**Background**

Builders of ovens, plastics moulds and packing machines need a temperature controller for their control cabinet doors. It reads a thermocouple or resistance sensor, switches a heater contactor and raises alarms. A failed controller stops a machine, so its electronics must be quick to change.

We are an instrument maker with our own board assembly, final assembly and calibration. Our suppliers cover sheet metal, extrusions, die castings, turned parts, rubber, moulded plastics, stampings, printed films, cables and standard components. We plan 50,000 controllers a year.

**Goals**

- Show measured and set temperature together, four digits each, at least 12 mm and 8 mm tall, with five status signals.
- Let the operator change a setting digit by digit at the front, with 4 N or less on a key.
- Let the electronics be exchanged from the front by hand, without tools or rewiring. With them out, no fingertip may reach a live part. Put in upside down, they must not connect.
- Factory cost of 15 euros or less.

**Constraints**

- IEC 61554: front 96 x 48 mm, cut-out 92 +0.8 x 45 +0.6 mm.
- Panels 1 to 6 mm thick; neighbouring fronts may be 10 mm apart.
- At most 110 mm deep behind the panel's front face, and 350 g.
- Thirteen connections: mains (2), functional earth (1), sensor (3), heater output (2), alarms (2 and 3). At least two spare. Bare wire up to 2.5 mm².
- Fitters use one screwdriver for everything behind the panel, set to 0.5 N m and pushed with up to 100 N. A wire may be pulled with 40 N.
- Supply 220 V AC; outputs 3 A at 250 V AC. Mains circuits stay 6 mm from sensor and logic circuits.
- Plastic that holds mains parts is rated V-0.
- 0 to 50 °C, in dusty air. The front is wiped clean; the rear is inside a closed cabinet.

---

**What a quick exchange asks for**

The wiring has to stay behind while the electronics come forward. A sealed unit with pluggable terminal blocks is simpler, but its panel clamps are behind the door, so it can't be changed from the front. I therefore split the product into a case that stays clamped and wired, and a chassis that draws out of it.

The loads come from the fitter. A screw torque of 0.5 N m on M3 gives 0.5 / (0.2 x 0.003) = 830 N. The panel clamps need far less. I rate them at 0.15 N m, or 250 N each, but they must survive the same screwdriver.

**Case material**

A 1 mm steel sleeve, 271 mm round and 84 mm long, weighs 179 g. The same sleeve in 1.8 mm plastic weighs about 47 g. Steel would take the 280 g unit to about 410 g, and it would need insulating from the mains. The case and bezel are black PC-ABS V0.

**Two boards lying flat**

Sixteen terminals cover the thirteen connections and leave three spare. In one row across the 91 mm body they would have a pitch of 5.7 mm, too little for an M3 screw with a useful washer. Two rows of eight at 10 mm fit.

That settles the boards. A level board 85.4 mm wide meets all eight terminals of a row with its rear edge. Upright boards about 40 mm high would meet four each, so I'd need four of them. Boards parallel to the front lose on depth: two level boards offer 13,700 mm², which takes five boards of 85 x 38 mm. At 20 mm each for relays, they fill 100 mm before any terminal.

The lower board carries the mains supply and two relays, on terminals 1 to 8. The upper one carries the processor, the sensor input and the third relay. That relay uses terminals 9 to 11 and the sensor 14 to 16, with two spare ways between them.

**Terminals that are also the plug**

A bought connector behind a bought terminal strip needs another board and a second set of joints. The cost aim rules that out. Instead, one strip of phosphor bronze, 0.5 mm thick, runs from the wire to the board. Its outer face is the wire's seat, and its two leaves grip the board.

Each leaf is about 16 mm long and bent 2.7° further than it sits, so the board deflects it by 0.74 mm. As a cantilever it gives 3.1 N at its full 5 mm width and 1.7 N at the 2.7 mm left beside its lance window. I count on about 2 N.

Two lances catch behind the 3 mm rear wall. A 40 N pull puts 20 N on each, with a bending arm of 0.59 mm: 189 MPa in bending plus 27 MPa in compression, which hard bronze, yielding above 450 MPa, bears.

The nut is pressed between four plastic lands. At 0.5 N m two opposite lands share a couple 6.1 mm apart: 82 N on 1.9 mm², or 43 MPa, where the plastic yields at about 55 MPa. The squeeze of the 0.1 mm press fit comes on top. The screwdriver's 100 N bends the floor under the nut at 50 x 0.65 / (5.4 x 1.3² / 6) = 21 MPa, which it bears. Fins 1.3 mm thick part the wires and stop the washers turning. With the whole nut engaged, the terminal opens about 3 mm.

**Getting the chassis home, one way up**

The case's lip and the bezel's lead-in centre the front from 1.7 mm off. Ramps lift the boards onto ledges, and a slotted comb guides them to within 0.25 mm before they meet the contacts, whose mouths accept 1.3 mm.

Two lower ribs of the comb, at 20 mm either side of the middle, have no slot. The power board is notched for them; the processor board isn't. On an inverted chassis, the boards' contact edges therefore stop 4.5 mm short of the contacts.

The comb also guards them. A 12 mm fingertip sinks up to 2.7 mm into an 8.8 mm cell, where the slots' funnels give it most room, and the contacts begin 4.5 mm in. One upper rib is left out, so that a tongue of the processor board can carry the cold-junction sensor in between terminals 15 and 16. That cell and the end cells are wider, and need trying with a test finger.

The connectors between boards shouldn't carry the pull. Four arms of the bezel have mortises, and tenons on the level boards snap into them 1.39 mm deep. A latch at the left edge drops 0.7 mm into the case wall; a finger presses it inward to free the chassis. A neighbour may be 10 mm away, and a fingertip takes 12 mm. The front's left edge, film included, is therefore cut back 3.6 mm over the latch, and the tab is set in with it. Its grip stands 0.8 mm proud, which leaves 10 + 3.6 - 0.8 = 12.8 mm.

**A front without openings**

The heights asked for lead to common LED digits of 14.2 and 9.1 mm. Four keys suffice: set, shift, down and up.

A rubber keypad would be another moulding, and separate key caps would let dust in round them. I mould the keys into the bezel on links 1 mm thick, under an unbroken polyester film. Each key's pip crosses 0.1 mm and pushes a tactile switch 0.25 mm. The link takes 3 x 2300 x 0.208 / 10³ x 0.35 = 0.5 N and the switch 1 N. The film adds an estimated 1.2 to 2.1 N, because the adhesive spacer is cut away over an 86 x 19 mm field.

**Holding on to the door**

A ratchet frame is quick to fit, but with 1 mm steps it can stop almost 1 mm short of the panel. A screw stops anywhere. Each short side has a dovetail channel with a sliding bracket, whose screw draws its foot against the panel.

The foot reaches 2.5 mm beyond the front. In the largest cut-out, with the case pushed fully to one side, it still covers 3.2 mm of panel. It presses about 11 mm off the screw's line, so 250 N makes a couple of 2.75 N m. The channel's lips and a skid under the bar take that with about 42 N over 65 mm.

The brackets are PA6-GF30, whose strength of about 110 MPa falls towards 50 °C. At 0.5 N m a lug 4 mm thick would bend at an estimated 105 MPa under the screw's head. The lug is therefore 6 mm thick, which brings that down to 105 x (4 / 6)² = 47 MPa. On a 6 mm panel the M3 x 16 screw still has 4 mm of thread in its insert. PC-ABS yields at about 55 MPa and would have too little in hand.

**Moulds, dies and bought parts**

At 50,000 a year moulding pays for the case, bezel and brackets.

- **Case:** it parts at the flange's front face and needs one side core, for the latch hole. Grooves and pockets run along the pull, with 0.5° of draft on the long faces.
- **Bezel:** two side cores form the mortises, and the left one also the latch's barb. Windows in its face let the mould reach the arms' barbs behind, and the film covers them. Where steel shuts on steel, their sides lean 3°.
- **Contacts:** 800,000 a year justify a progressive die. Inner bend radii of 1.2 mm are over twice the strip's thickness.
- **Nuts:** cold-formed and tapped.
- **Film, backing, spacer and label:** die-cut.

Digits, lamps, switches, headers, sockets, screws, inserts and the pillar between the boards are bought.

**Putting it together**

1. Melt the two inserts into the case. Screw each contact to its nut, and press the terminals in from behind.
2. Solder the headers to the display board while its face is bare, then the digits, switches and lamps. Snap the board into the bezel.
3. Join the level boards by the pillar, plug them onto the headers and snap them into the arms. Bond on the laminated face.
4. Slide the chassis in until it latches, and add the label.
5. The fitter adds the brackets once the case is through the panel.

**Check against the brief**

- **Display:** met. Digits are 14.2 and 9.1 mm, for 12 and 8 asked, with five lamps.
- **Key force:** missed at the end of the switches' tolerance. I estimate 2.7 to 3.6 N at nominal sizes, but about 5 N with a switch that needs 0.2 mm more. The film must be embossed over the keys, so that it flexes more easily; that takes a forming tool, and the force has to be measured.
- **Exchange by hand:** to be tested. I estimate 9 N on the latch and up to 70 N to push the chassis home. Beside a neighbour 10 mm away, a 12 mm fingertip has 12.8 mm at the latch's grip. The film's edge is bare along the notch and bonded over only 1.2 mm at its narrowest, so it may lift under the finger; it must be bonded wider or shielded by a rim.
- **Fingertip:** missed at the wider cells, which may let one reach the contacts. The end cells are 12.5 mm wide, and only their height holds a finger back. The comb must start further forward, by as much as a test finger shows, and will take room from the boards' parts; the power board's notches must grow with it, and the pillar, now 2 mm ahead of it, must make way.
- **Upside down:** nothing connects, as the contact edges stop 4.5 mm short. But the sensor's tongue ends about 1 mm beside contacts 1 and 2 of the mains row, which misses the 6 mm asked. The two unslotted ribs must start at least 6.4 mm further forward.
- **Front and cut-out:** sizes met, cover missed. The front is 96 x 48 mm, and the body of 91 x 44.5 mm passes with the brackets off. But in a 92.8 mm cut-out, with the case pushed to the right, the flange's 1.2 mm notch bares a 0.5 mm slit; it must be under 0.7 mm deep.
- **Panels:** met. The clamps travel from 0.1 to 6.1 mm.
- **Spacing:** met. Feet of neighbours 10 mm apart leave 5 mm between them.
- **Depth and mass:** met, at 98 of 110 mm and about 280 of 350 g.
- **Connections:** met. There are sixteen, three of them spare, and they open about 3 mm for a wire about 2 mm thick.
- **Screwdriver and wire pull:** to be tested. The inserts' grip at 830 N and the nuts' press fit aren't worked out, and the brackets have to be tried at 0.5 N m and 50 °C, where polyamide is weaker.
- **Supply and outputs:** to be tested for heating at 3 A.
- **Mains separation:** to be tested on the finished boards; their tracks aren't drawn yet.
- **V-0:** met by the case, which holds the mains terminals, and by the bezel and pillar, which hold the power board, if the PC-ABS is a grade rated V-0 at 1 mm.
- **Temperature:** to be tested at 50 °C. About 3 W leaves through the walls and twelve rear slots.
- **Dust:** met on the front face within its film, which is unbroken. The latch's notch is open at the side and, 3.6 mm wide, to the front, where wiping can push dirt in, and there is no gasket. The notch needs a shield behind the latch, and the flange a gasket.
- **Cost:** not costed; parts and labour must be added up against the 15 euros before release. The one-piece contacts, moulded-in keys and latch, tin plating, and the lack of a locking screw and terminal cover all serve it; the gasket will add to it.

Wall thickness is uneven. Sections of 4 mm beside the clamp channels may sink, as may the brackets' 6 mm lugs, and one web between a lamp and the latch's window is only 0.56 mm. The moulder has to check the thick sections before steel is cut, and the left lamps must move 0.5 mm inward, which makes the web 1.06 mm.

The model that follows still has the flat film and the present comb, and none of the other changes named. The comb and the flange's notch hold up the release of the case's mould, the lamps and the latch's surroundings that of the bezel's, and the film that of the first delivery.

design.py (build123d, millimetres) builds the pieces and their assembly, and ends with product, the parts list, where each made piece names the folder of its shop programs. Its other words: bodies: what moves as one, the first standing still; joins: how the copies of a body hold; joints: a tree, each at 0 in the pose drawn; after: joints that move first; holds_by: the pair that keeps a setting, or hand, or load; flexible: thin and springy; stops: copies that meet at the end of a range; loops: pins that close a linkage; followers: pushed along until they touch; order: each copy with the way it comes from, and how far; show: about six seconds of the product at work; stands: false if it is held, hung or bolted down; mounted: what a wall, door or bench holds; comes_out: pulls right out; limbs: a latch, tab or flap that bends as part of its piece; yearly: how many are made in a year; spec: the ratings, loads, sizes and flows of such a product. Part 1 of 2:

FILE: design.py
"""Panel-mount temperature controller, 96 x 48, with a draw-out chassis and 16 screw terminals."""
from math import cos, radians, sin, tan

from build123d import *


# Housing. Depths (_Y) run back from the front face, heights (_Z) from the middle.
FRONT_W, FRONT_H, FRONT_R, RIM_R, SEAM_BREAK = 96, 48, 1.2, 0.4, 0.3
BODY_W, BODY_H, BODY_R = 91, 44.5, 1  # passes the 92 x 45 cut-out of IEC 61554
WALL, INNER_R, DRAFT, PLAY = 1.8, 0.6, 0.5, 0.2
SEAM_Y, PANEL_Y, COLLAR_Y, SHOULDER_Y, REAR_Y, FIN_Y = 10, 12.5, 33, 96.5, 103.5, 110.5
BEVEL_W, BEVEL_H, BEVEL_RUN = 3.2, 4.5, 2
CHANNEL_W, ENTRY_Y, ENTRY_W, ENTRY_D = 9, 81, 17, 1.5  # the brackets' channels, and their widened rear ends
CHANNEL_D, DOVETAIL, BULGE_Z = 3.8, 45, 11
GROOVE_Y, GROOVE_Z, GROOVE_W, GROOVE_D = 69, 11.5, 4, 0.4
LIP_H, LEAD_IN, LEAD_ANGLE = 3.5, 1.3, 30  # the lip centres the bezel from 1.7 off
LEDGE_X, GUIDE_GAP, RAMP_Y, RAMP_L = 41, 1.9, 22, 20  # board guides
COMB_Y, COMB_Z, COMB_T, FUNNEL_L = 79, 7.5, 1.2, 2.5  # a shelf and slotted ribs give each contact a cell
POLAR_X, POLAR_SLOT = 20, 2.6  # two ribs have no slot, and stop an inverted chassis short of the contacts
VENT_W, VENT_H, VENT_PITCH = 1.6, 10, 4
LABEL_W, LABEL_L, LABEL_T, LABEL_Y = 80.5, 28, 0.1, 82

# Terminals: open at the rear, for a closed cabinet; rated 3 A, 0.5 N m and a pull of 40 N
BAYS, PITCH, FIN_T = 8, 10, 1.3
SEAT_T = 3  # the rear wall is thicker along both rows
NUT_W, NUT_H, NUT_T, NUT_R = 7.5, 5.5, 3, 0.3
NUT_FIT, NUT_LEAD_IN = 0.1, 0.6  # the nut is pressed in between four lands, so that the terminal can't rock
NUT_FLOOR_H, NUT_FLOOR_T = 7.5, 1.3  # takes the screwdriver's push
M3, M3_PITCH, M3_HOLE, HEAD_D, HEAD_H, CROSS_W = 3, 0.5, 3.2, 5.6, 2.4, 0.7  # ISO 7045
TERMINAL_SCREW_L, NECK_D = 8, 2.6  # opens 3 for a wire with the whole nut engaged
WASHER_W, WASHER_T, WASHER_R, WASHER_HOLE = 8, 1, 0.8, 2.7  # the fins keep it from turning
RIDGE_W, RIDGE_T, RIDGE_H = 4.8, 0.6, 0.2  # a square ridge under the washer bites the wire
STRIP_T, STRIP_R, LEAF_W, FORK_H, EAR_H = 0.5, 1.2, 5, 8.3, 4.6  # contact
KNEE_L, LEAF_ANGLE, APEX_R, FLARE_L = 11.4, 40, 3, 5  # the shut fork takes a board that is 1.3 off its middle
LEAF_PRELOAD = 2.7  # degrees that each leaf is bent further than it sits: 0.74 and about 2 N on the board
LANCE_W, LANCE_L, LANCE_ANGLE, LANCE_SLIT, LANCE_GAP = 1.5, 6.8, 5, 0.4, 0.15

BAR_T, BAR_END_Y = 3.2, 90
FOOT_X, FOOT_W, FOOT_T = 50.5, 8.4, 3  # covers 3.2 of the panel at least, beside a cut-out of 92.8
RIB_T, GUSSET_L, CHEEK_L, CHEEK_H, SKID_L = 2.6, 30, 40, 6, 10
LUG_W, LUG_T, CLAMP_X, CLAMP_HOLE, RECESS_X, RECESS_W = 14, 6, 37, 3.4, 32, 15.2
PANEL_MIN, CLAMP_TRAVEL, CLAMP_SCREW_L = 0.1, 6, 16  # for panels of 1 to 6, with 0.9 left for the bracket's spring
INSERT_D, INSERT_L, BOSS_D, BOSS_HOLE_L = 4, 8, 8, 13  # heat-set insert M3

# Front. PV is the measured value, SV the set value.
RIM_W, RIM_H, FILM_R = 1.3, 0.8, 0.5
FILM_T, BACKING_T, SPACER_T = 0.075, 0.05, 0.3
DIGITS, SLANT, SEGMENT_GAP = 4, 10, 0.15
PV_X, PV_Z, PV_PITCH, PV_WINDOW = -3, 6.2, 13.2, (52, 18)
SV_X, SV_Z, SV_PITCH, SV_WINDOW = -11.5, -11.3, 8.2, (32, 11.5)
PV_FIGURE, SV_FIGURE = (8, 14.2, 1.3), (4.6, 9.1, 0.9)  # width, height, stroke
PV_BODY, SV_BODY, RESIN_T, REFLECTOR_T = (12.6, 19, 8), (7.5, 14, 7.2), 1, 0.3  # 0.56 and 0.36 inch packages
LAMP_X, LAMP_Z, LAMP_PITCH, LAMP_W, LAMP_H = 34, 10.2, 5.2, 5.4, 3.6
KEY_NAMES, KEY_XS, KEY_Z = ("set", "shift", "down", "up"), (-34, 12, 23, 34), -10.5
KEY_W, SET_KEY_H, ARROW_KEY = 7, 4.5, 7.5
KEY_FIELD = (86, 19)  # the film lies free here; with link and switch, a key takes about 3 N over 0.4
KEY_SLIT, PIP_D, KEY_ANGLE = 1, 2, 1.82  # a key has no stop of its own and goes on until its switch bottoms
LINK_L, LINK_W, LINK_T = 10, 2.5, 1
NOTCH_W, NOTCH_D, FLANGE_NOTCH_D, TAB_W, GRIP_W, GRIP_H = 21, 3.6, 1.2, 18, 16, 0.8  # a fingertip of 12 fits beside a neighbour 10 away
TAB_T, HEEL_Y, CRANK_T, TONGUE_W, TONGUE_T = 1.5, 9.6, 2.5, 9, 2
LATCH_GAP, LATCH_ROOM, LATCH_ANGLE = 0.6, 11, 4.3  # a notch in the display board stops the latch
CATCH_Y, CATCH_W, CATCH_L, CATCH_H = 23, 8, 4.5, 0.9
END_PLAY = 0.15  # of the latch and of the boards in their arms
ARM_W, ARM_T, ARM_R, ARM_END_Y = 6, 1.6, 0.5, 30
BARB_W, BARB_H, BARB_L, BARB_LAND, BARB_ROOT = 3.2, 0.45, 2, 0.5, 0.3
BARB_WINDOW, SHUT_OFF = (1.6, 4.4), 3  # three sides of each window lean more, as steel shuts on steel there
TOP_POST_X, LOW_POST_X, POST_W, POST_H = 14, 28.7, 1.2, 2.6

# Electronics
PCB_T, PCB_R, RELIEF_D = 1.6, 0.8, 2
DISPLAY_Y, DISPLAY_W, DISPLAY_H = 9, 79, 38
WINGS_W = 84  # the display board's wings centre it between the arms, and pass a hard push on keys or latch to the case
CARD_W, CARD_Z, CARD_END_Y, END_W = 85.4, 14.8, 93.5, 76.6  # the two level boards
TENON_X, TENON_RAMP, TENON_END_Y, MORTISE_Y = 41.2, 7, 26.5, 13.8  # their tenons in the bezel's arms
PROBE_X, PROBE_W, PROBE_L = 30, 3, 5  # carries the cold-junction sensor in between screws 15 and 16
PILLAR_X, PILLAR_Y, PILLAR_D, PILLAR_HOLE, PILLAR_SLIT = 5, 74, 6, 3.2, 1.2
DIGIT_HOLE, LED_HOLE, PIN_HOLE, SWITCH_HOLE = 0.8, 0.9, 1, 1.1
PIN_PITCH, LEAD_D, LEAD_L = 2.54, 0.5, 3
TOP_HEADER_X, LOW_HEADER_X, HEADER_PINS, HEADER_PIN, HEADER_H, HEADER_L = 28, 16, 8, 0.64, 2.4, 6
SOCKET_L, SOCKET_TAIL, SOCKET_ROW = 8.5, 1.5, 12.8
SWITCH_W, SWITCH_BODY_H, SWITCH_H, SWITCH_LEGS = 6, 3.5, 5, (6.5, 4.5)
PLUNGER_D, SWITCH_TRAVEL, PIP_GAP = 3.5, 0.25, 0.1
LED_W, LED_H, LED_L = 5.2, 3.8, 8  # oval lamp with its spacer

SIDE_X, TOP_Z, MIDDLE = BODY_W / 2, BODY_H / 2, FRONT_H / 2
FLOOR_X = SIDE_X - CHANNEL_D
BAR_X = FLOOR_X + PLAY / 2
BAR_L = BAR_END_Y - PANEL_Y - PANEL_MIN
LUG_Y = BAR_END_Y - LUG_T
SCREW_Y = REAR_Y + STRIP_T + RIDGE_H + WASHER_T
PLATE_Y = RIM_H + WALL
CARD_Y = DISPLAY_Y + PCB_T
CARD_L = CARD_END_Y - CARD_Y
HEADER_Z = CARD_Z + (PCB_T + PIN_PITCH) / 2
TAB_X = NOTCH_D - FRONT_W / 2
TONGUE_X = WALL + 1.5 * PLAY - FLOOR_X
LATCH_STOP_X = TONGUE_X + TONGUE_T + LATCH_GAP
BARB_Y = CARD_Y + PLAY / 2
WINGS = (WINGS_W, 2 * CARD_Z - ARM_W - PLAY)
OVERLAY = (FRONT_W - 2 * (RIM_W + PLAY), FRONT_H - 2 * (RIM_W + PLAY), FILM_R)
SLOPE_L = ((FORK_H - PCB_T) / 2 - STRIP_T + (APEX_R + STRIP_T / 2) * (1 / cos(radians(LEAF_ANGLE)) - 1)) / sin(radians(LEAF_ANGLE))
LANCE_ROOT = SEAT_T + LANCE_GAP + LANCE_L * cos(radians(LANCE_ANGLE))
UPWARD, ON_BASE = (Align.CENTER, Align.MIN), (Align.CENTER, Align.CENTER, Align.MIN)


def row(count, pitch, middle=0):
    return [middle + (i - (count - 1) / 2) * pitch for i in range(count)]


BAY_XS = row(BAYS, PITCH)
TERMINALS = [(x, z) for z in (-CARD_Z, CARD_Z) for x in reversed(BAY_XS)]
PV_DIGITS = [(x, PV_Z) for x in row(DIGITS, PV_PITCH, PV_X)]
SV_DIGITS = [(x, SV_Z) for x in row(DIGITS, SV_PITCH, SV_X)]
PV_PINS = [(x, y) for x in row(5, PIN_PITCH) for y in row(2, 6 * PIN_PITCH)]
SV_PINS = [(x, y) for x in row(2, 2 * PIN_PITCH) for y in row(5, PIN_PITCH)]
LAMPS = [(x, LAMP_Z - i * LAMP_PITCH) for x, count in ((-LAMP_X, 3), (LAMP_X, 2)) for i in range(count)]
KEYS = [(x, KEY_Z) for x in KEY_XS]
HEADERS = [(LOW_HEADER_X, -HEADER_Z), (TOP_HEADER_X, HEADER_Z), (-TOP_HEADER_X, HEADER_Z)]
POSTS = [(s * x, up * (DISPLAY_H - POST_H) / 2) for x, up in ((TOP_POST_X, 1), (LOW_POST_X, -1)) for s in (-1, 1)]
COMB_RIBS = [(x, up) for x in row(BAYS - 1, PITCH) for up in (-1, 1) if (x, up) != (-PROBE_X, 1)]
COMB_SLOTS = [(x, up * CARD_Z) for x, up in COMB_RIBS if (abs(x), up) != (POLAR_X, -1)]


def across(y):
    """The plane parallel to the front at depth y; a negative extrusion runs rearward."""
    return Plane.XZ.offset(-y)


def lean(length, angle=DRAFT):
    """What the draft, or a lead-in, takes off a side over that length."""
    return length * tan(radians(angle))


def all_round(quarter):
    """A doubly symmetric outline from its upper right quarter."""
    half = [(x, -z) for x, z in reversed(quarter)] + quarter
    return half + [(-x, -z) for x, z in half]


def channel_z(x):
    """Half the width of the dovetail channel."""
    return CHANNEL_W / 2 + (SIDE_X - x) * tan(radians(DOVETAIL))


def cheek_grooves(wall=0):
    """Room for the brackets' cheeks on both sides of each boss; with a wall, its outside."""
    with BuildPart() as grooves:
        for run, depth in ((0, wall), (CHEEK_L, CHEEK_H + wall)):
            with BuildSketch(across(LUG_Y - CHEEK_L + run)), Locations((FLOOR_X + PLAY, (LUG_W - RIB_T) / 2)):
                Rectangle(depth + 2 * PLAY, RIB_T + 2 * (PLAY + wall + lean(run)), align=(Align.MAX, Align.CENTER))
        loft()
        mirror(about=Plane.YZ)
        mirror(about=Plane.XY)
    return grooves.part


def case_room():
    """The hollow of the case. Ramps lift the boards onto four corner ledges; a comb leads them into the contacts, and keeps a finger off these."""
    side, top, end = SIDE_X - WALL, TOP_Z - WALL, SHOULDER_Y - WALL
    ledge, taken = CARD_Z + GUIDE_GAP / 2, lean(end - SEAM_Y)
    with BuildPart() as ledges:
        for y, z in ((RAMP_Y, top), (RAMP_Y + RAMP_L, ledge + lean(end - RAMP_Y - RAMP_L)), (end, ledge)):
            with BuildSketch(across(y)), Locations((LEDGE_X + lean(end - y), z)):
                Rectangle(SIDE_X - LEDGE_X, TOP_Z - ledge, align=Align.MIN)
        loft(ruled=True)
        mirror(about=Plane.YZ)
        mirror(about=Plane.XY)
    with BuildPart() as comb:
        with BuildSketch(across(COMB_Y)), Locations([(x, up * (top + COMB_Z + COMB_T) / 2) for x, up in COMB_RIBS]):
            Rectangle(COMB_T, top - COMB_Z)
        with BuildSketch(across(COMB_Y)), GridLocations(0, 2 * COMB_Z + COMB_T, 1, 2):
            Rectangle(2 * RECESS_X - WALL, COMB_T)
        extrude(amount=COMB_Y - REAR_Y, taper=-DRAFT)
        for length, angle in ((end - COMB_Y, DRAFT), (FUNNEL_L, LEAD_ANGLE)):
            with BuildSketch(across(COMB_Y + length)), Locations(COMB_SLOTS):
                Rectangle(2 * COMB_T, GUIDE_GAP)
            extrude(amount=length, taper=-angle, mode=Mode.SUBTRACT)
    with BuildPart() as room:
        with BuildSketch(across(SEAM_Y)) as section:
            Polygon(*all_round([(FLOOR_X - WALL, BULGE_Z), (side, BULGE_Z), (side, top)]), align=None)
            fillet(section.vertices(), BODY_R)
        extrude(amount=SEAM_Y - end, taper=DRAFT)
        with BuildSketch(across(CARD_Y + PLAY)):  # lead-in for the latch
            Rectangle(2 * (FLOOR_X - WALL + lean(LEAD_IN, LEAD_ANGLE)), 2 * CARD_Z)
        extrude(amount=-2 * LEAD_IN, taper=LEAD_ANGLE)
        with BuildSketch(across(end)):
            Rectangle(BAYS * PITCH + FIN_T - 2 * WALL, 2 * (top - taken))
        extrude(amount=end - REAR_Y + SEAT_T, taper=DRAFT)
        with BuildSketch(across(REAR_Y - SEAT_T)):
            Rectangle(2 * RECESS_X, 2 * COMB_Z)
        extrude(amount=WALL - SEAT_T)
        add([ledges.part, comb.part], mode=Mode.SUBTRACT)
        # Floors of the nut pockets
        with BuildSketch(across(REAR_Y - NUT_T)), GridLocations(0, 2 * CARD_Z, 1, 2):
            Rectangle(BAYS * PITCH, NUT_FLOOR_H)
        extrude(amount=NUT_FLOOR_T, mode=Mode.SUBTRACT)
        # Walls round the brackets' lugs and cheeks, and closed bosses for their screws
        with BuildSketch(across(LUG_Y - WALL)), GridLocations(SIDE_X + RECESS_X, 0, 2, 1):
            Rectangle(SIDE_X - RECESS_X + 2 * WALL, RECESS_W + 2 * WALL)
        extrude(amount=LUG_Y - WALL - REAR_Y, taper=-DRAFT, mode=Mode.SUBTRACT)
        add(cheek_grooves(WALL), mode=Mode.SUBTRACT)
        with BuildSketch(across(LUG_Y - BOSS_HOLE_L - WALL)), GridLocations(2 * CLAMP_X, 0, 2, 1):
            Rectangle(BOSS_D, BOSS_D)
        extrude(amount=-BOSS_HOLE_L, taper=-DRAFT, mode=Mode.SUBTRACT)
    return room.part


def make_case():
    with BuildPart() as bevels:
        for y, cut in ((COLLAR_Y, 0), (COLLAR_Y + BEVEL_RUN, 1), (SHOULDER_Y, 1)):
            with BuildSketch(across(y)), Locations((SIDE_X - lean(y - PANEL_Y) - cut * BEVEL_W / 2, TOP_Z - lean(y - PANEL_Y) - cut * BEVEL_H / 2)):
                Polygon((BEVEL_W, -BEVEL_H), (BEVEL_W, BEVEL_H), (-BEVEL_W, BEVEL_H), align=None)
        loft(ruled=True)
        mirror(about=Plane.YZ)
        mirror(about=Plane.XY)
    with BuildPart() as case:
        # Sleeve with a dovetail channel in each short side
        with BuildSketch(across(PANEL_Y)) as section:
            Polygon(*all_round([(FLOOR_X, channel_z(FLOOR_X)), (SIDE_X, CHANNEL_W / 2), (SIDE_X, TOP_Z)]), align=None)
            fillet([v for v in section.vertices() if abs(v.Y) > CARD_Z], BODY_R)
        extrude(amount=PANEL_Y - SHOULDER_Y, taper=DRAFT)
        add(bevels.part, mode=Mode.SUBTRACT)
        for y, heights, width, depth in ((GROOVE_Y, (-GROOVE_Z, GROOVE_Z), GROOVE_W, GROOVE_D), (ENTRY_Y, (0,), ENTRY_W, ENTRY_D)):
            with BuildSketch(across(y)), Locations([(s * (SIDE_X - lean(y - PANEL_Y)), z) for s in (-1, 1) for z in heights]):
                Rectangle(2 * depth, width)
            extrude(amount=y - SHOULDER_Y, taper=-DRAFT, mode=Mode.SUBTRACT)
        # Flange, the lip that enters the bezel, and the seat behind the display board's wings
        with BuildSketch(across(PANEL_Y)):
            RectangleRounded(FRONT_W, FRONT_H, FRONT_R)
            with Locations((-FRONT_W / 2, 0)):
                Rectangle(2 * FLANGE_NOTCH_D, NOTCH_W, mode=Mode.SUBTRACT)
        extrude(amount=PANEL_Y - SEAM_Y)
        for height, inset in ((0, 0), (LIP_H - LEAD_IN, lean(LIP_H)), (LIP_H, lean(LEAD_IN, LEAD_ANGLE))):
            with BuildSketch(across(SEAM_Y - height)):
                RectangleRounded(FRONT_W - 2 * (WALL + PLAY + inset), FRONT_H - 2 * (WALL + PLAY + inset), BODY_R)
        loft(ruled=True)
        with BuildSketch(across(SEAM_Y)), Locations((-SIDE_X, 0)):
            Rectangle(4 * WALL, NOTCH_W)
        extrude(amount=SEAM_Y, taper=-DRAFT, mode=Mode.SUBTRACT)
        with BuildSketch(across(CARD_Y + PLAY)):
            Rectangle(BODY_W - 2 * WALL, BODY_H - 2 * WALL)
        extrude(amount=CARD_Y, taper=-DRAFT, mode=Mode.SUBTRACT)
        # Terminal block and fins
        with BuildSketch(across(SHOULDER_Y)):
            Rectangle(BAYS * PITCH + FIN_T + 2 * lean(REAR_Y - SHOULDER_Y), BODY_H - 2 * lean(SHOULDER_Y - PANEL_Y))
        extrude(amount=SHOULDER_Y - REAR_Y, taper=DRAFT)
        with BuildSketch(across(REAR_Y)), GridLocations(PITCH, 0, BAYS + 1, 1):
            Rectangle(FIN_T, BODY_H - 2 * lean(REAR_Y - PANEL_Y))
        extrude(amount=REAR_Y - FIN_Y, taper=DRAFT)
        add(case_room(), mode=Mode.SUBTRACT)
        # Nut pockets, windows for the contacts, vents
        for depth, angle in ((NUT_T, 0), (NUT_LEAD_IN, LEAD_ANGLE)):
            with BuildSketch(across(REAR_Y)), Locations(TERMINALS):
                Rectangle(NUT_W + PLAY + 2 * lean(depth, angle), NUT_H - NUT_FIT + 2 * lean(depth, angle))
            extrude(amount=depth, taper=angle, mode=Mode.SUBTRACT)
        with BuildSketch(across(REAR_Y)):
            with Locations(TERMINALS):
                Rectangle(LEAF_W + 1.5 * PLAY, FORK_H + PLAY)
            with GridLocations(PITCH, 0, BAYS - 2, 1), GridLocations(VENT_PITCH, 0, 2, 1):
                SlotOverall(VENT_H, VENT_W, rotation=90)
        extrude(amount=NUT_T + NUT_FLOOR_T, taper=DRAFT, mode=Mode.SUBTRACT)
        # Recesses and insert holes for the brackets
        with BuildSketch(across(LUG_Y)), GridLocations(FLOOR_X + RECESS_X, 0, 2, 1):
            Rectangle(FLOOR_X - RECESS_X, RECESS_W)
        extrude(amount=LUG_Y - FIN_Y, taper=-DRAFT, mode=Mode.SUBTRACT)
        add(cheek_grooves(), mode=Mode.SUBTRACT)
        for diameter, depth, draft in ((INSERT_D, INSERT_L + 1, 0), (CLAMP_HOLE + PLAY, BOSS_HOLE_L, DRAFT)):
            with BuildSketch(across(LUG_Y)), GridLocations(2 * CLAMP_X, 0, 2, 1):
                Circle(diameter / 2)
            extrude(amount=depth, taper=draft, mode=Mode.SUBTRACT)
        add(latch_hole(), mode=Mode.SUBTRACT)
    return case.part


def latch_hole(reach=CHANNEL_D):
    """Goes through the floor of the left channel, and so far outward."""
    with BuildPart() as hole:
        with BuildSketch(Plane.YZ.offset(TONGUE_X)), Locations((CATCH_Y - END_PLAY, 0)):
            Rectangle(CATCH_L, TONGUE_W + 4 * PLAY, align=(Align.MIN, Align.CENTER))
        extrude(amount=-WALL - reach)
    return hole.part

def make_bezel():
    tongue_in, flare = TONGUE_X + TONGUE_T, lean(LEAD_IN, LEAD_ANGLE)
    with BuildPart() as bezel:
        with BuildSketch(across(SEAM_Y)):
            RectangleRounded(FRONT_W, FRONT_H, FRONT_R)
        extrude(amount=SEAM_Y, taper=DRAFT)
        fillet(bezel.edges().group_by(Axis.Y)[0], RIM_R)
        chamfer(bezel.edges().group_by(Axis.Y)[-1], SEAM_BREAK)
        with BuildSketch(across(0)):
            RectangleRounded(FRONT_W - 2 * RIM_W, FRONT_H - 2 * RIM_W, RIM_R)
        extrude(amount=-RIM_H, mode=Mode.SUBTRACT)
        with BuildSketch(across(SEAM_Y)):
            RectangleRounded(FRONT_W - 2 * WALL, FRONT_H - 2 * WALL, BODY_R)
        extrude(amount=SEAM_Y - PLATE_Y, taper=DRAFT, mode=Mode.SUBTRACT)
        fillet(bezel.edges(Select.LAST).group_by(Axis.Y)[0], INNER_R)
        with BuildSketch(across(SEAM_Y)):  # lead-in for the case's lip
            RectangleRounded(FRONT_W - 2 * (WALL - flare), FRONT_H - 2 * (WALL - flare), BODY_R + flare)
        extrude(amount=LEAD_IN + PLAY, taper=LEAD_ANGLE, mode=Mode.SUBTRACT)
        # Posts that carry the display board; each key has a pip behind it, and stands proud up to the film
        with BuildSketch(across(PLATE_Y)), Locations(POSTS):
            Rectangle(POST_W, POST_H)
        extrude(amount=PLATE_Y - DISPLAY_Y, taper=DRAFT)
        with BuildSketch(across(PLATE_Y)), Locations(KEYS):
            Circle(PIP_D / 2)
        extrude(amount=PLATE_Y - DISPLAY_Y + SWITCH_H + PIP_GAP, taper=DRAFT)
        with BuildSketch(across(RIM_H)), Locations(KEYS):
            Rectangle(KEY_W, KEY_W)
        extrude(amount=SPACER_T)
        # Slits round the keys, openings for digits and lamps; the keys' links are sunk clear of the adhesive
        with BuildSketch(across(RIM_H)):
            with Locations(KEYS):
                with Locations((0, -LINK_L)):
                    Rectangle(KEY_W + 2 * KEY_SLIT, LINK_L + KEY_W / 2 + KEY_SLIT, align=UPWARD)
                    Rectangle(LINK_W, LINK_L, align=UPWARD, mode=Mode.SUBTRACT)
                Rectangle(KEY_W, KEY_W, mode=Mode.SUBTRACT)
            add(display_openings())
        extrude(amount=-WALL, mode=Mode.SUBTRACT)
        with BuildSketch(across(RIM_H)), Locations(KEYS), Locations((0, -LINK_L)):
            Rectangle(LINK_W, LINK_L - KEY_W / 2, align=UPWARD)
        extrude(amount=LINK_T - WALL, mode=Mode.SUBTRACT)
        # Latch: a tab in the notch, cranked to a tongue whose barb drops into the case
        with BuildSketch(Plane.XY):
            Polygon((-FRONT_W / 2, 0), (TAB_X, 0), (TAB_X, PLATE_Y), (TAB_X + WALL, PLATE_Y), (TAB_X + WALL, SEAM_Y), (-FRONT_W / 2, SEAM_Y), align=None)
        extrude(amount=NOTCH_W / 2, both=True, mode=Mode.SUBTRACT)
        with BuildSketch(across(PLATE_Y)), Locations((TAB_X + TAB_T / 2, 0)):
            Rectangle(TAB_T, TAB_W)
        extrude(amount=PLATE_Y - HEEL_Y, taper=DRAFT)
        with BuildSketch(across(HEEL_Y)), Locations((TAB_X - GRIP_H, 0)):
            Rectangle(GRIP_H + TAB_T / 2, GRIP_W, align=(Align.MIN, Align.CENTER))
        extrude(amount=TAB_T)
        with BuildSketch(across(HEEL_Y)), Locations((tongue_in, 0)):
            Rectangle(tongue_in - TAB_X - TAB_T / 2, TONGUE_W, align=(Align.MAX, Align.CENTER))
        extrude(amount=HEEL_Y - PLATE_Y)
        with BuildSketch(across(HEEL_Y)), Locations((TONGUE_X + TONGUE_T / 2, 0)):
            Rectangle(TONGUE_T, TONGUE_W)
        extrude(amount=HEEL_Y - CATCH_Y - CATCH_L, taper=DRAFT)
        with BuildSketch(Plane.XY), Locations((TONGUE_X, CATCH_Y)):
            Polygon((BARB_ROOT, -PLAY), (BARB_ROOT, CATCH_L), (-CATCH_H, CATCH_L), (-CATCH_H, PLAY), align=None)
        extrude(amount=CATCH_W / 2, both=True)
        with BuildSketch(Plane.XY), Locations((TONGUE_X, CATCH_Y)):
            Polygon((-CATCH_H, PLAY + BARB_LAND), (TONGUE_T / 2, CATCH_L), (-CATCH_H, CATCH_L), align=None)
        extrude(amount=TONGUE_W / 2, both=True, mode=Mode.SUBTRACT)
        # Four arms: their barbs hold the display board on the posts, and their mortises carry the level boards
        with BuildSketch(across(PLATE_Y)), GridLocations(DISPLAY_W + PLAY + ARM_T, 2 * CARD_Z, 2, 2):
            RectangleRounded(ARM_T, ARM_W, ARM_R)
        extrude(amount=PLATE_Y - ARM_END_Y, taper=DRAFT)
        with BuildSketch(Plane.YZ), Locations((ARM_END_Y, -CARD_Z), (ARM_END_Y, CARD_Z)), GridLocations(0, ARM_W, 1, 2):
            RegularPolygon(ARM_W / 4, 4)
        extrude(amount=SIDE_X, both=True, mode=Mode.SUBTRACT)
        add(mortises(), mode=Mode.SUBTRACT)
        with BuildSketch(Plane.XY.offset(-CARD_Z), Plane.XY.offset(CARD_Z)):
            with Locations((DISPLAY_W / 2, BARB_Y)):
                Polygon((-BARB_H, 0), (BARB_ROOT, 0), (BARB_ROOT, BARB_L), (-BARB_H, BARB_LAND), align=None)
            mirror(about=Plane.YZ)
        extrude(amount=BARB_W / 2, both=True)
        add(bezel_windows(), mode=Mode.SUBTRACT)
    return bezel.part


def display_openings():
    with BuildSketch() as openings:
        with Locations((PV_X, PV_Z)):
            Rectangle(DIGITS * PV_PITCH + PLAY, PV_BODY[1] + 4 * PLAY)
        with Locations((SV_X, SV_Z + 2 * PLAY)):
            Rectangle(DIGITS * SV_PITCH + PLAY, SV_BODY[1] + 8 * PLAY)
        with Locations(LAMPS):
            Ellipse(LED_W / 2 + PLAY, LED_H / 2 + PLAY)
    return openings.sketch


def mortises(reach=ARM_T):
    """Go through the bezel's arms, and so far outward."""
    with BuildPart() as slots:
        with BuildSketch(Plane.YZ.offset(DISPLAY_W / 2)), Locations((MORTISE_Y, -CARD_Z), (MORTISE_Y, CARD_Z)):
            Rectangle(TENON_END_Y + END_PLAY - MORTISE_Y, PCB_T + PLAY, align=(Align.MIN, Align.CENTER))
        extrude(amount=ARM_T + reach)
        mirror(about=Plane.YZ)
    return slots.part


def bezel_windows():
    """The free way from the front to the arms' barbs and the latch's crank; the overlay covers it."""
    with BuildPart() as windows:
        for run in (0, BARB_Y - RIM_H):
            with BuildSketch(across(RIM_H + run)), Locations((DISPLAY_W / 2 + BARB_ROOT - lean(run), CARD_Z)):
                Rectangle(BARB_WINDOW[0] - lean(run) - lean(run, SHUT_OFF), BARB_WINDOW[1] - 2 * lean(run, SHUT_OFF), align=(Align.MAX, Align.CENTER))
        loft(ruled=True)
        mirror(about=Plane.YZ)
        mirror(about=Plane.XY)
        flare = lean(HEEL_Y - CRANK_T - PLATE_Y, SHUT_OFF)
        for y, margin in ((RIM_H, flare), (PLATE_Y, flare), (HEEL_Y - CRANK_T, 0)):
            tab_in = TAB_X + TAB_T + lean(y - RIM_H)
            with BuildSketch(across(y)), Locations((tab_in, 0)):
                Rectangle(TONGUE_X + TONGUE_T + margin - tab_in, TONGUE_W + 2 * margin, align=(Align.MIN, Align.CENTER))
        loft(ruled=True)
    return windows.part


def overlay_outline():
    """Cut back over the latch, as the bezel is."""
    with BuildSketch() as outline:
        RectangleRounded(*OVERLAY)
        with Locations((-FRONT_W / 2, 0)):
            Rectangle(2 * (NOTCH_D + PLAY), NOTCH_W + 2 * PLAY, mode=Mode.SUBTRACT)
    return outline.sketch


def make_overlay():
    """The unbroken face film."""
    with BuildPart() as film:
        with BuildSketch():
            add(overlay_outline())
        extrude(amount=FILM_T)
    return film.part


def make_overlay_backing():
    """Opaque foil under the face film, against stray light; its back is bare."""
    with BuildPart() as backing:
        with BuildSketch():
            add(overlay_outline())
            for place, size in (((PV_X, PV_Z), PV_WINDOW), ((SV_X, SV_Z), SV_WINDOW)):
                with Locations(place):
                    RectangleRounded(*size, FILM_R, mode=Mode.SUBTRACT)
            with Locations(LAMPS):
                Ellipse(LAMP_W / 2, LAMP_H / 2, mode=Mode.SUBTRACT)
            with Locations(KEYS[0]):
                SlotOverall(KEY_W, SET_KEY_H, mode=Mode.SUBTRACT)
            with BuildSketch(mode=Mode.SUBTRACT) as arrows:
                with Locations([Pos(*key) * Rot(Z=turn) for key, turn in zip(KEYS[1:], (90, 180, 0))]):
                    Polygon((0, 0), (ARROW_KEY, 0), (ARROW_KEY / 2, ARROW_KEY), align=Align.CENTER)
                fillet(arrows.vertices(), FILM_R)
        extrude(amount=BACKING_T)
    return backing.part


def make_overlay_spacer():
    """Double-sided tape that bonds the film to the bezel. It is cut away round the keys, so that nothing sticks to them."""
    with BuildPart() as spacer:
        with BuildSketch():
            add(overlay_outline())
            add(display_openings(), mode=Mode.SUBTRACT)
            RectangleRounded(*KEY_FIELD, FRONT_R, align=(Align.CENTER, Align.MAX), mode=Mode.SUBTRACT)
        extrude(amount=SPACER_T)
    return spacer.part


def make_label():
    with BuildPart() as label:
        with BuildSketch():
            RectangleRounded(LABEL_W, LABEL_L, FILM_R)
        extrude(amount=LABEL_T)
    return label.part


def figure(width, height, stroke):
    """Seven slanted segments and the decimal point."""
    w, h, slant = (width - stroke) / 2, (height - stroke) / 2, tan(radians(SLANT))
    level = [Pos(y * slant, y) for y in (-h, 0, h)]
    upright = [Pos(x + y * slant, y) * Rot(Z=90 - SLANT) for x in (-w, w) for y in (-h / 2, h / 2)]
    with BuildSketch() as bars:
        for places, tip in ((level, w - SEGMENT_GAP), (upright, h / 2 - SEGMENT_GAP)):
            with Locations(places):
                Polygon(*all_round([(tip, SEGMENT_GAP / 3), (tip - stroke / 2, stroke / 2)]), align=None)
        with Locations((width / 2 + 0.6 * stroke, -h)):
            Circle(0.55 * stroke)
    return bars.sketch


def segments(body, size):
    """The light-guiding resin of an LED digit."""
    with BuildPart() as resin:
        with BuildSketch(Plane.XY.offset(body[2] - RESIN_T)):
            add(figure(*size))
        extrude(amount=RESIN_T)
        with BuildSketch(Plane.XY.offset(body[2] - RESIN_T)):
            Rectangle(body[0] - 2 * REFLECTOR_T, body[1] - 2 * REFLECTOR_T)
        extrude(amount=-RESIN_T)
    return resin.part


def reflector(body, size, pins):
    """The reflector and pins of an LED digit."""
    with BuildPart() as digit:
        Box(*body, align=ON_BASE)
        with BuildSketch(), Locations(pins):
            Circle(LEAD_D / 2)
        extrude(amount=-LEAD_L)
        add(segments(body, size), mode=Mode.SUBTRACT)
    return digit.part


def make_large_digit():
    return reflector(PV_BODY, PV_FIGURE, PV_PINS)


def make_large_led_segments():
    return segments(PV_BODY, PV_FIGURE)


def make_small_digit():
    return reflector(SV_BODY, SV_FIGURE, SV_PINS)


def make_small_led_segments():
    return segments(SV_BODY, SV_FIGURE)


def make_indicator_led():
    with BuildPart() as lamp:
        with BuildSketch():
            Ellipse(LED_W / 2, LED_H / 2)
        extrude(amount=LED_L)
        fillet(lamp.edges().sort_by(Axis.Z)[-1], LED_H / 4)
        with BuildSketch(), GridLocations(PIN_PITCH, 0, 2, 1):
            Circle(LEAD_D / 2)
        extrude(amount=-LEAD_L)
    return lamp.part


def make_switch():
    with BuildPart() as switch:
        Box(SWITCH_W, SWITCH_W, SWITCH_BODY_H, align=ON_BASE)
        with BuildSketch(Plane.XY.offset(SWITCH_BODY_H)):
            Circle(PLUNGER_D / 2 + PLAY / 4)
        extrude(amount=SWITCH_H / 2 - SWITCH_BODY_H - SWITCH_TRAVEL, mode=Mode.SUBTRACT)
        with BuildSketch(), GridLocations(*SWITCH_LEGS, 2, 2):
            Rectangle(HEADER_PIN, HEADER_PIN)
        extrude(amount=LEAD_L, both=True)
    return switch.part


def make_switch_plunger():
    with BuildPart() as plunger, Locations((0, 0, SWITCH_H / 2)):
        Cylinder(PLUNGER_D / 2, SWITCH_H / 2, align=ON_BASE)
    return plunger.part


def make_pin_header():
    """Straight, 2.54 pitch. The origin lies between the pins, on the face that meets the display board."""
    with BuildPart() as header:
        Box(HEADER_PINS * PIN_PITCH, PIN_PITCH, HEADER_H, align=(Align.CENTER, Align.MIN, Align.CENTER))
        with BuildSketch(across(-LEAD_L)), GridLocations(PIN_PITCH, 0, HEADER_PINS, 1):
            Rectangle(HEADER_PIN, HEADER_PIN)
        extrude(amount=-LEAD_L - PIN_PITCH - HEADER_L)
    return header.part


def make_header_socket():
    """Angled, 2.54 pitch. It has the origin of the header that it is plugged onto."""
    with BuildPart() as socket:
        with Locations((0, SOCKET_ROW - SOCKET_TAIL - SOCKET_L / 2)):
            Box(HEADER_PINS * PIN_PITCH, SOCKET_L, PIN_PITCH)
        with BuildSketch(across(PIN_PITCH)), GridLocations(PIN_PITCH, 0, HEADER_PINS, 1):
            Rectangle(HEADER_PIN, HEADER_PIN)
        extrude(amount=-HEADER_L - HEADER_PIN, mode=Mode.SUBTRACT)
        with BuildSketch(across(SOCKET_ROW - SOCKET_TAIL)), GridLocations(PIN_PITCH, 0, HEADER_PINS, 1):
            Rectangle(HEADER_PIN, HEADER_PIN)
        extrude(amount=-SOCKET_TAIL - HEADER_PIN / 2)
        with BuildSketch(), Locations((0, SOCKET_ROW)), GridLocations(PIN_PITCH, 0, HEADER_PINS, 1):
            Rectangle(HEADER_PIN, HEADER_PIN)
        extrude(amount=PIN_PITCH / 2 + LEAD_L)
    return socket.part


def make_display_board():
    with BuildPart() as board:
        with BuildSketch() as outline:
            Rectangle(DISPLAY_W, DISPLAY_H)
            Rectangle(*WINGS)
            with Locations((LATCH_STOP_X, 0)):
                Rectangle(LATCH_ROOM, LATCH_ROOM, align=(Align.MAX, Align.CENTER), mode=Mode.SUBTRACT)
            fillet(outline.vertices(), PCB_R)
            for digits, pins in ((PV_DIGITS, PV_PINS), (SV_DIGITS, SV_PINS)):
                with Locations(digits), Locations(pins):
                    Circle(DIGIT_HOLE / 2, mode=Mode.SUBTRACT)
            with Locations(LAMPS), GridLocations(PIN_PITCH, 0, 2, 1):
                Circle(LED_HOLE / 2, mode=Mode.SUBTRACT)
            with Locations(KEYS), GridLocations(*SWITCH_LEGS, 2, 2):
                Circle(SWITCH_HOLE / 2, mode=Mode.SUBTRACT)
            with Locations(HEADERS), GridLocations(PIN_PITCH, 0, HEADER_PINS, 1):
                Circle(PIN_HOLE / 2, mode=Mode.SUBTRACT)
        extrude(amount=PCB_T)
    return board.part


def card(sockets, pillar_x, relief_x, relief_w, slots=(), probes=()):
    """A level board. Its front end butts on the display board, relieved behind the digits' pins, and two tenons snap into the bezel's arms."""
    catch, waist = TENON_END_Y - CARD_Y, ARM_END_Y + PCB_R - CARD_Y
    with BuildPart() as board:
        with BuildSketch() as outline:
            Polygon((0, 0), (END_W / 2, 0), (TENON_X, TENON_RAMP), (TENON_X, catch), (END_W / 2, catch),
                    (END_W / 2, waist), (CARD_W / 2, waist), (CARD_W / 2, CARD_L), (0, CARD_L), align=None)
            mirror(about=Plane.YZ)
            for x in slots:
                with Locations((x, CARD_L)):
                    Rectangle(POLAR_SLOT, 2 * (CARD_END_Y - COMB_Y + PCB_R), mode=Mode.SUBTRACT)
            for x in probes:
                with Locations((x, CARD_L)):
                    Rectangle(PROBE_W, 2 * PROBE_L)
            with Locations((relief_x, 0)):
                Rectangle(relief_w, 2 * RELIEF_D, mode=Mode.SUBTRACT)
            fillet([v for v in outline.vertices() if (abs(v.X), v.Y) != (TENON_X, catch)], PCB_R)
            with Locations([(x, SOCKET_ROW) for x in sockets]), GridLocations(PIN_PITCH, 0, HEADER_PINS, 1):
                Circle(PIN_HOLE / 2, mode=Mode.SUBTRACT)
            with Locations((pillar_x, PILLAR_Y - CARD_Y)):
                Circle(PILLAR_HOLE / 2, mode=Mode.SUBTRACT)
        extrude(amount=PCB_T)
    return board.part


def make_power_board():
    return card([LOW_HEADER_X], PILLAR_X, SV_X, DIGITS * SV_PITCH, slots=(-POLAR_X, POLAR_X))


def make_processor_board():
    """Lies parts down, so its x runs the other way."""
    return card([-TOP_HEADER_X, TOP_HEADER_X], -PILLAR_X, -PV_X, DIGITS * PV_PITCH, probes=[PROBE_X])


def make_board_pillar():
    """Snap-in nylon spacer between the two level boards."""
    seat, neck = CARD_Z - PCB_T / 2, PILLAR_HOLE / 2 - PLAY / 4
    catch, tip = seat + PCB_T, seat + PCB_T + BARB_L
    with BuildPart() as pillar:
        with BuildSketch(Plane.XZ):
            Polygon((0, 0), (PILLAR_D / 2, 0), (PILLAR_D / 2, seat), (neck, seat), (neck, catch), (neck + BARB_H, catch), (neck - BARB_H, tip), (0, tip), align=None)
            mirror(about=Plane.XZ)
        revolve(axis=Axis.Z)
        with Locations((0, 0, -tip), (0, 0, tip)):
            Box(PILLAR_SLIT, PILLAR_D, 2 * (tip - seat + PILLAR_D / 2), mode=Mode.SUBTRACT)
    return pillar.part


def make_contact():
    """A fork that grips both faces of the board. The origin is the middle of the face that lies on the nut."""
    mid, leg, a = STRIP_T / 2, (FORK_H - STRIP_T) / 2, radians(LEAF_ANGLE)
    apex = (leg - SLOPE_L * sin(a), -KNEE_L - SLOPE_L * cos(a))
    leaf = [(leg, mid), (leg, -KNEE_L), apex, (apex[0] + FLARE_L * sin(a), apex[1] - FLARE_L * cos(a))]
    radii = [STRIP_R + mid, STRIP_R + mid, APEX_R + mid]
    lance = [(leg, -LANCE_ROOT - LANCE_SLIT), (leg, -LANCE_ROOT), (leg + LANCE_L * sin(radians(LANCE_ANGLE)), -SEAT_T - LANCE_GAP)]
    with BuildPart() as contact:
        with BuildSketch(Plane.YZ):
            with BuildLine():
                FilletPolyline([(-y, z) for y, z in reversed(leaf)] + leaf, radius=radii[::-1] + radii)
            trace(line_width=STRIP_T)
        extrude(amount=LEAF_W / 2, both=True)
        # Its ears widen the wire's seat; two lances spring out behind the rear wall and take the wire's pull
        with BuildSketch():
            Rectangle(WASHER_W, EAR_H)
        extrude(amount=STRIP_T)
        Hole(M3_HOLE / 2, STRIP_T)
        with BuildSketch(Plane.XZ), Locations((0, LANCE_L / 2 - LANCE_ROOT)):
            RectangleRounded(LANCE_W + 2 * LANCE_SLIT, LANCE_L + 2 * LANCE_SLIT, STRIP_T / 2)
        extrude(amount=FORK_H, both=True, mode=Mode.SUBTRACT)
        with BuildSketch(Plane.YZ):
            with BuildLine():
                FilletPolyline(lance, radius=STRIP_R + mid)
            trace(line_width=STRIP_T)
            mirror(about=Plane.YZ)
        extrude(amount=LANCE_W / 2, both=True)
    return contact.part


def make_terminal_washer():
    """Put on before the screw's thread is rolled, so that it rises with the screw."""
    with BuildPart() as washer:
        with BuildSketch():
            RectangleRounded(WASHER_W, WASHER_W, WASHER_R)
        extrude(amount=-WASHER_T)
        chamfer(washer.edges().group_by(Axis.Z)[0], WASHER_T / 2)
        with BuildSketch(Plane.XY.offset(-WASHER_T)):
            Rectangle(RIDGE_W, RIDGE_W)
            offset(amount=-RIDGE_T, mode=Mode.SUBTRACT)
        extrude(amount=-RIDGE_H)
        Hole(WASHER_HOLE / 2)
    return washer.part


def make_terminal_nut():
    with BuildPart() as nut:
        with BuildSketch():
            RectangleRounded(NUT_W, NUT_H, NUT_R)
        extrude(amount=NUT_T)
        Hole(M3 / 2)
    return nut.part


def make_screw(length):
    """ISO 7045 M3."""
    with BuildPart() as screw:
        Cylinder(HEAD_D / 2, HEAD_H, align=ON_BASE)
        fillet(screw.edges().sort_by(Axis.Z)[-1], HEAD_H / 2)
        Cylinder(M3 / 2, length, align=(Align.CENTER, Align.CENTER, Align.MAX))
        with BuildSketch(Plane.XY.offset(HEAD_H)):
            Rectangle(M3, CROSS_W)
            Rectangle(CROSS_W, M3)
        extrude(amount=-HEAD_H / 2, mode=Mode.SUBTRACT)
    return screw.part

def make_terminal_screw():
    with BuildPart() as screw:
        add(make_screw(TERMINAL_SCREW_L))
        with BuildSketch():
            Circle(M3 / 2)
            Circle(NECK_D / 2, mode=Mode.SUBTRACT)
        extrude(amount=-WASHER_T - PLAY / 2, mode=Mode.SUBTRACT)
    return screw.part

def make_insert():
    with BuildPart() as insert:
        Cylinder(INSERT_D / 2, INSERT_L, align=(Align.CENTER, Align.CENTER, Align.MAX))
        Hole(M3 / 2)
    return insert.part


def make_bracket():
    """A dovetailed bar that its screw draws forward until the foot presses the panel. It lies on z = 0, foot at y = 0.
    The thrust runs slantwise from the lug through two cheeks, the bar and two gussets to the foot."""
    eye, toe, lug = CLAMP_X - BAR_X, FOOT_X - BAR_X, BAR_L - LUG_T
    with BuildPart() as bracket:
        for y, width, back, length, height in ((0, FOOT_W, FOOT_T, GUSSET_L, toe), (BAR_L, LUG_W, -LUG_T, -CHEEK_L, eye - BOSS_D / 2)):
            with BuildSketch(), Locations((0, y + (back + length) / 2)):
                Rectangle(width, abs(back + length))
                with Locations((0, back)):
                    RectangleRounded(width - 2 * RIB_T, abs(back + length), BODY_R, mode=Mode.SUBTRACT)
            extrude(amount=height, taper=DRAFT)
        with BuildSketch(Plane.YZ):
            Polygon((FOOT_T, toe), (FOOT_T + GUSSET_L, BAR_T), (FOOT_T + GUSSET_L, toe), align=None)
            Polygon((lug - CHEEK_L, 0), (lug - CHEEK_L, eye - BOSS_D), (lug, eye - BOSS_D), (lug, -CHEEK_H), align=None)
        extrude(amount=LUG_W, both=True, mode=Mode.SUBTRACT)
        for y in (0, BAR_L):
            with BuildSketch(across(y)):
                Trapezoid(2 * (channel_z(BAR_X) - PLAY + lean(y)), BAR_T, 90 - DOVETAIL, align=UPWARD)
        loft()
        # A skid bears on the channel's floor, so that the screw isn't bent
        with BuildSketch(), Locations((0, lug - SKID_L)):
            Rectangle(BOSS_D, SKID_L + LUG_T / 2, align=UPWARD)
        extrude(amount=-lean(lug - SKID_L))
        with Locations(across(BAR_L)), Locations((0, eye)):
            Hole(CLAMP_HOLE / 2, LUG_T)
    return bracket.part


def at(x, y, z):
    """A place in the product, with z from its middle."""
    return Pos(x, y, z + MIDDLE)


if __name__ == "__main__":
    forward, rearward = Rot(X=90), Rot(X=-90)
    large_digit, large_segments = make_large_digit(), make_large_led_segments()
    small_digit, small_segments = make_small_digit(), make_small_led_segments()
    lamp, switch, plunger, header, socket = make_indicator_led(), make_switch(), make_switch_plunger(), make_pin_header(), make_header_socket()
    nut, contact, washer, screw = make_terminal_nut(), make_contact(), make_terminal_washer(), make_terminal_screw()
    bracket, insert, clamp_screw = make_bracket(), make_insert(), make_screw(CLAMP_SCREW_L)
    assembly = Compound(children=[
        at(0, 0, 0) * make_case(),  # Case-1
        at(0, LABEL_Y, TOP_Z - lean(LABEL_Y - PANEL_Y)) * Rot(X=-DRAFT) * make_label(),  # Label-1
        at(0, 0, 0) * make_bezel(),  # Bezel-1
        at(0, RIM_H, 0) * forward * make_overlay_spacer(),  # Overlay spacer-1
        at(0, RIM_H - SPACER_T, 0) * forward * make_overlay_backing(),  # Overlay backing-1
        at(0, RIM_H - SPACER_T - BACKING_T, 0) * forward * make_overlay(),  # Overlay-1
        at(0, CARD_Y, 0) * forward * make_display_board(),  # Display board-1
        at(0, CARD_Y, -CARD_Z - PCB_T / 2) * make_power_board(),  # Power board-1
        at(0, CARD_Y, CARD_Z + PCB_T / 2) * Rot(Y=180) * make_processor_board(),  # Processor board-1
        *[at(x, CARD_Y, z) * header for x, z in HEADERS],  # Pin header
        *[at(x, CARD_Y, z) * Rot(Y=180 if z > 0 else 0) * socket for x, z in HEADERS],  # Header socket
        at(PILLAR_X, PILLAR_Y, 0) * make_board_pillar(),  # Board pillar-1
        *[at(x, DISPLAY_Y, z) * forward * large_digit for x, z in PV_DIGITS],  # Large digit
        *[at(x, DISPLAY_Y, z) * forward * large_segments for x, z in PV_DIGITS],  # Large LED segments
        *[at(x, DISPLAY_Y, z) * forward * small_digit for x, z in SV_DIGITS],  # Small digit
        *[at(x, DISPLAY_Y, z) * forward * small_segments for x, z in SV_DIGITS],  # Small LED segments
        *[at(x, DISPLAY_Y, z) * forward * lamp for x, z in LAMPS],  # Indicator LED
        *[at(x, DISPLAY_Y, z) * forward * switch for x, z in KEYS],  # Switch
        *[at(x, DISPLAY_Y, z) * forward * plunger for x, z in KEYS],  # Switch plunger
        *[at(x, REAR_Y - NUT_T, z) * rearward * nut for x, z in TERMINALS],  # Terminal nut
        *[at(x, REAR_Y, z) * rearward * contact for x, z in TERMINALS],  # Contact
        *[at(x, SCREW_Y, z) * rearward * washer for x, z in TERMINALS],  # Terminal washer
        *[at(x, SCREW_Y, z) * rearward * screw for x, z in TERMINALS],  # Terminal screw
        *[at(s * BAR_X, BAR_END_Y - BAR_L, 0) * Rot(Y=s * 90) * bracket for s in (-1, 1)],  # Bracket
        *[at(s * CLAMP_X, LUG_Y, 0) * rearward * insert for s in (-1, 1)],  # Insert
        *[at(s * CLAMP_X, BAR_END_Y, 0) * rearward * clamp_screw for s in (-1, 1)],  # Clamp screw
    ])


def copies(count, *names):
    return [f"{name}-{i + 1}" for name in names for i in range(count)]


def put(names, way, travel):
    return {"put": names, "from": way, "travel": travel}


RIGHT, FRONT, REAR, UP, DOWN = [1, 0, 0], [0, -1, 0], [0, 1, 0], [0, 0, 1], [0, 0, -1]
WAYS = len(TERMINALS)
NUMBERS = range(1, WAYS + 1)
SIDES = ((1, "left", -1), (2, "right", 1))
SOLDERED = copies(4, "Large digit", "Small digit", "Switch") + copies(5, "Indicator LED")
CLAMP_TURN = 360 * CLAMP_TRAVEL / M3_PITCH
LARGE_DIGIT = "seven-segment LED digit 14.2 mm, bright red, common cathode, 2 V, 20 mcd at 10 mA"
SMALL_DIGIT = "seven-segment LED digit 9.1 mm, bright green, common cathode, 2.1 V, 8 mcd at 10 mA"
TERMINAL_SCREW = f"terminal screw M3 x {TERMINAL_SCREW_L} with captive square washer (SEMS)"
SWITCH = "tactile switch 6 x 6 x 5, 1 N, 12 V 50 mA"

product = {
    "name": "Panel-mount temperature controller",
    "yearly": 50000,
    "pieces": {
        "Case": {"folder": "case", "material": "PC-ABS V0", "finish": "black plastic"},
        "Bezel": {"folder": "bezel", "material": "PC-ABS V0", "finish": "black plastic"},
        "Bracket": {"folder": "bracket", "material": "PA6-GF30", "finish": "black plastic"},
        "Overlay": {"folder": "overlay", "material": "PET", "finish": "clear"},
        "Overlay backing": {"folder": "overlay_backing", "material": "PET", "finish": "#242426 plastic"},
        "Overlay spacer": {"folder": "overlay_spacer", "material": "PET", "finish": "black plastic"},  # with acrylic adhesive on both faces
        "Label": {"folder": "label", "material": "PET", "finish": "#f0ede0 plastic"},
        "Display board": {"folder": "display_board", "material": "FR4", "finish": "green plastic"},
        "Power board": {"folder": "power_board", "material": "FR4", "finish": "green plastic"},
        "Processor board": {"folder": "processor_board", "material": "FR4", "finish": "green plastic"},
        "Contact": {"folder": "contact", "material": "phosphor bronze", "finish": "tin", "flexible": True},
        "Terminal nut": {"folder": "terminal_nut", "material": "cold-heading steel C10C", "finish": "zinc steel",
                         "threads": [{"male": False, "d": M3, "pitch": M3_PITCH, "from": [0, 0, 0], "to": [0, 0, NUT_T]}]},
        "Terminal screw": {"bought": TERMINAL_SCREW, "material": "steel", "finish": "zinc steel",
                           "threads": [{"male": True, "d": M3, "pitch": M3_PITCH, "from": [0, 0, -WASHER_T - PLAY / 2], "to": [0, 0, -TERMINAL_SCREW_L]}]},
        "Terminal washer": {"bought": TERMINAL_SCREW, "material": "steel", "finish": "zinc steel"},
        "Clamp screw": {"bought": f"ISO7045 M3x{CLAMP_SCREW_L}"},
        "Insert": {"bought": f"INSERT M3x{INSERT_L}"},
        "Large digit": {"bought": LARGE_DIGIT, "material": "plastic", "finish": "#302a28 plastic", "grams": 2},
        "Large LED segments": {"bought": LARGE_DIGIT, "material": "epoxy", "finish": "#a89880 plastic", "grams": 0.3},
        "Small digit": {"bought": SMALL_DIGIT, "material": "plastic", "finish": "#302a28 plastic", "grams": 0.8},
        "Small LED segments": {"bought": SMALL_DIGIT, "material": "epoxy", "finish": "#a89880 plastic", "grams": 0.1},
        "Indicator LED": {"bought": "oval indicator LED, 5.2 x 3.8, red, milky lens, on a spacer, 2 V 3 mA", "material": "epoxy", "finish": "#b4b0a8 plastic", "grams": 0.2},
        "Switch": {"bought": SWITCH, "material": "plastic", "finish": "black plastic", "grams": 0.25},
        "Switch plunger": {"bought": SWITCH, "material": "plastic", "finish": "dark grey plastic", "grams": 0.03},
        "Pin header": {"bought": f"pin header 1 x {HEADER_PINS}, 2.54 pitch, 3 A, for reflow", "material": "PA6T", "finish": "black plastic", "grams": 0.5},  # the pins are tinned brass
        "Header socket": {"bought": f"angled female header 1 x {HEADER_PINS}, 2.54 pitch, 3 A", "material": "PBT", "finish": "black plastic", "grams": 0.8},  # its springs are tinned bronze
        "Board pillar": {"bought": "snap-in nylon board spacer 28, for holes of 3.2", "material": "PA6 V0", "finish": "white plastic"},
    },
    "bodies": {
        "case": ["Case-1"],
        "chassis": copies(1, "Bezel", "Overlay", "Overlay backing", "Overlay spacer", "Display board", "Power board", "Processor board", "Board pillar")
        + copies(3, "Pin header", "Header socket") + copies(4, "Large LED segments", "Small LED segments") + SOLDERED,
        **{f"{key} plunger": [f"Switch plunger-{i}"] for i, key in enumerate(KEY_NAMES, 1)},
        **{f"terminal screw {i}": [f"Terminal screw-{i}"] for i in NUMBERS},
        **{f"terminal washer {i}": [f"Terminal washer-{i}"] for i in NUMBERS},
        **{f"{side} bracket": [f"Bracket-{i}"] for i, side, s in SIDES},
        **{f"{side} clamp screw": [f"Clamp screw-{i}"] for i, side, s in SIDES},
    },
    "joins": [
        ["Label-1", "Case-1", "glue"], ["Overlay spacer-1", "Bezel-1", "glue"],
        ["Overlay backing-1", "Overlay spacer-1", "glue"], ["Overlay-1", "Overlay backing-1", "glue"],
        *[[name, "Bezel-1", "snap"] for name in copies(1, "Display board", "Power board", "Processor board")],
        ["Board pillar-1", "Power board-1", "snap"], ["Board pillar-1", "Processor board-1", "snap"],
        ["Header socket-1", "Power board-1", "solder"], ["Header socket-2", "Processor board-1", "solder"], ["Header socket-3", "Processor board-1", "solder"],
        *[[name, "Display board-1", "solder"] for name in SOLDERED + copies(3, "Pin header")],
        *[[name, "Case-1", "snap"] for name in copies(WAYS, "Contact")],
        *[[name, "Case-1", "press"] for name in copies(WAYS, "Terminal nut")],
        *[[name, "Case-1", "press"] for name in copies(2, "Insert")],  # knurled, and melted in with a hot punch
    ],
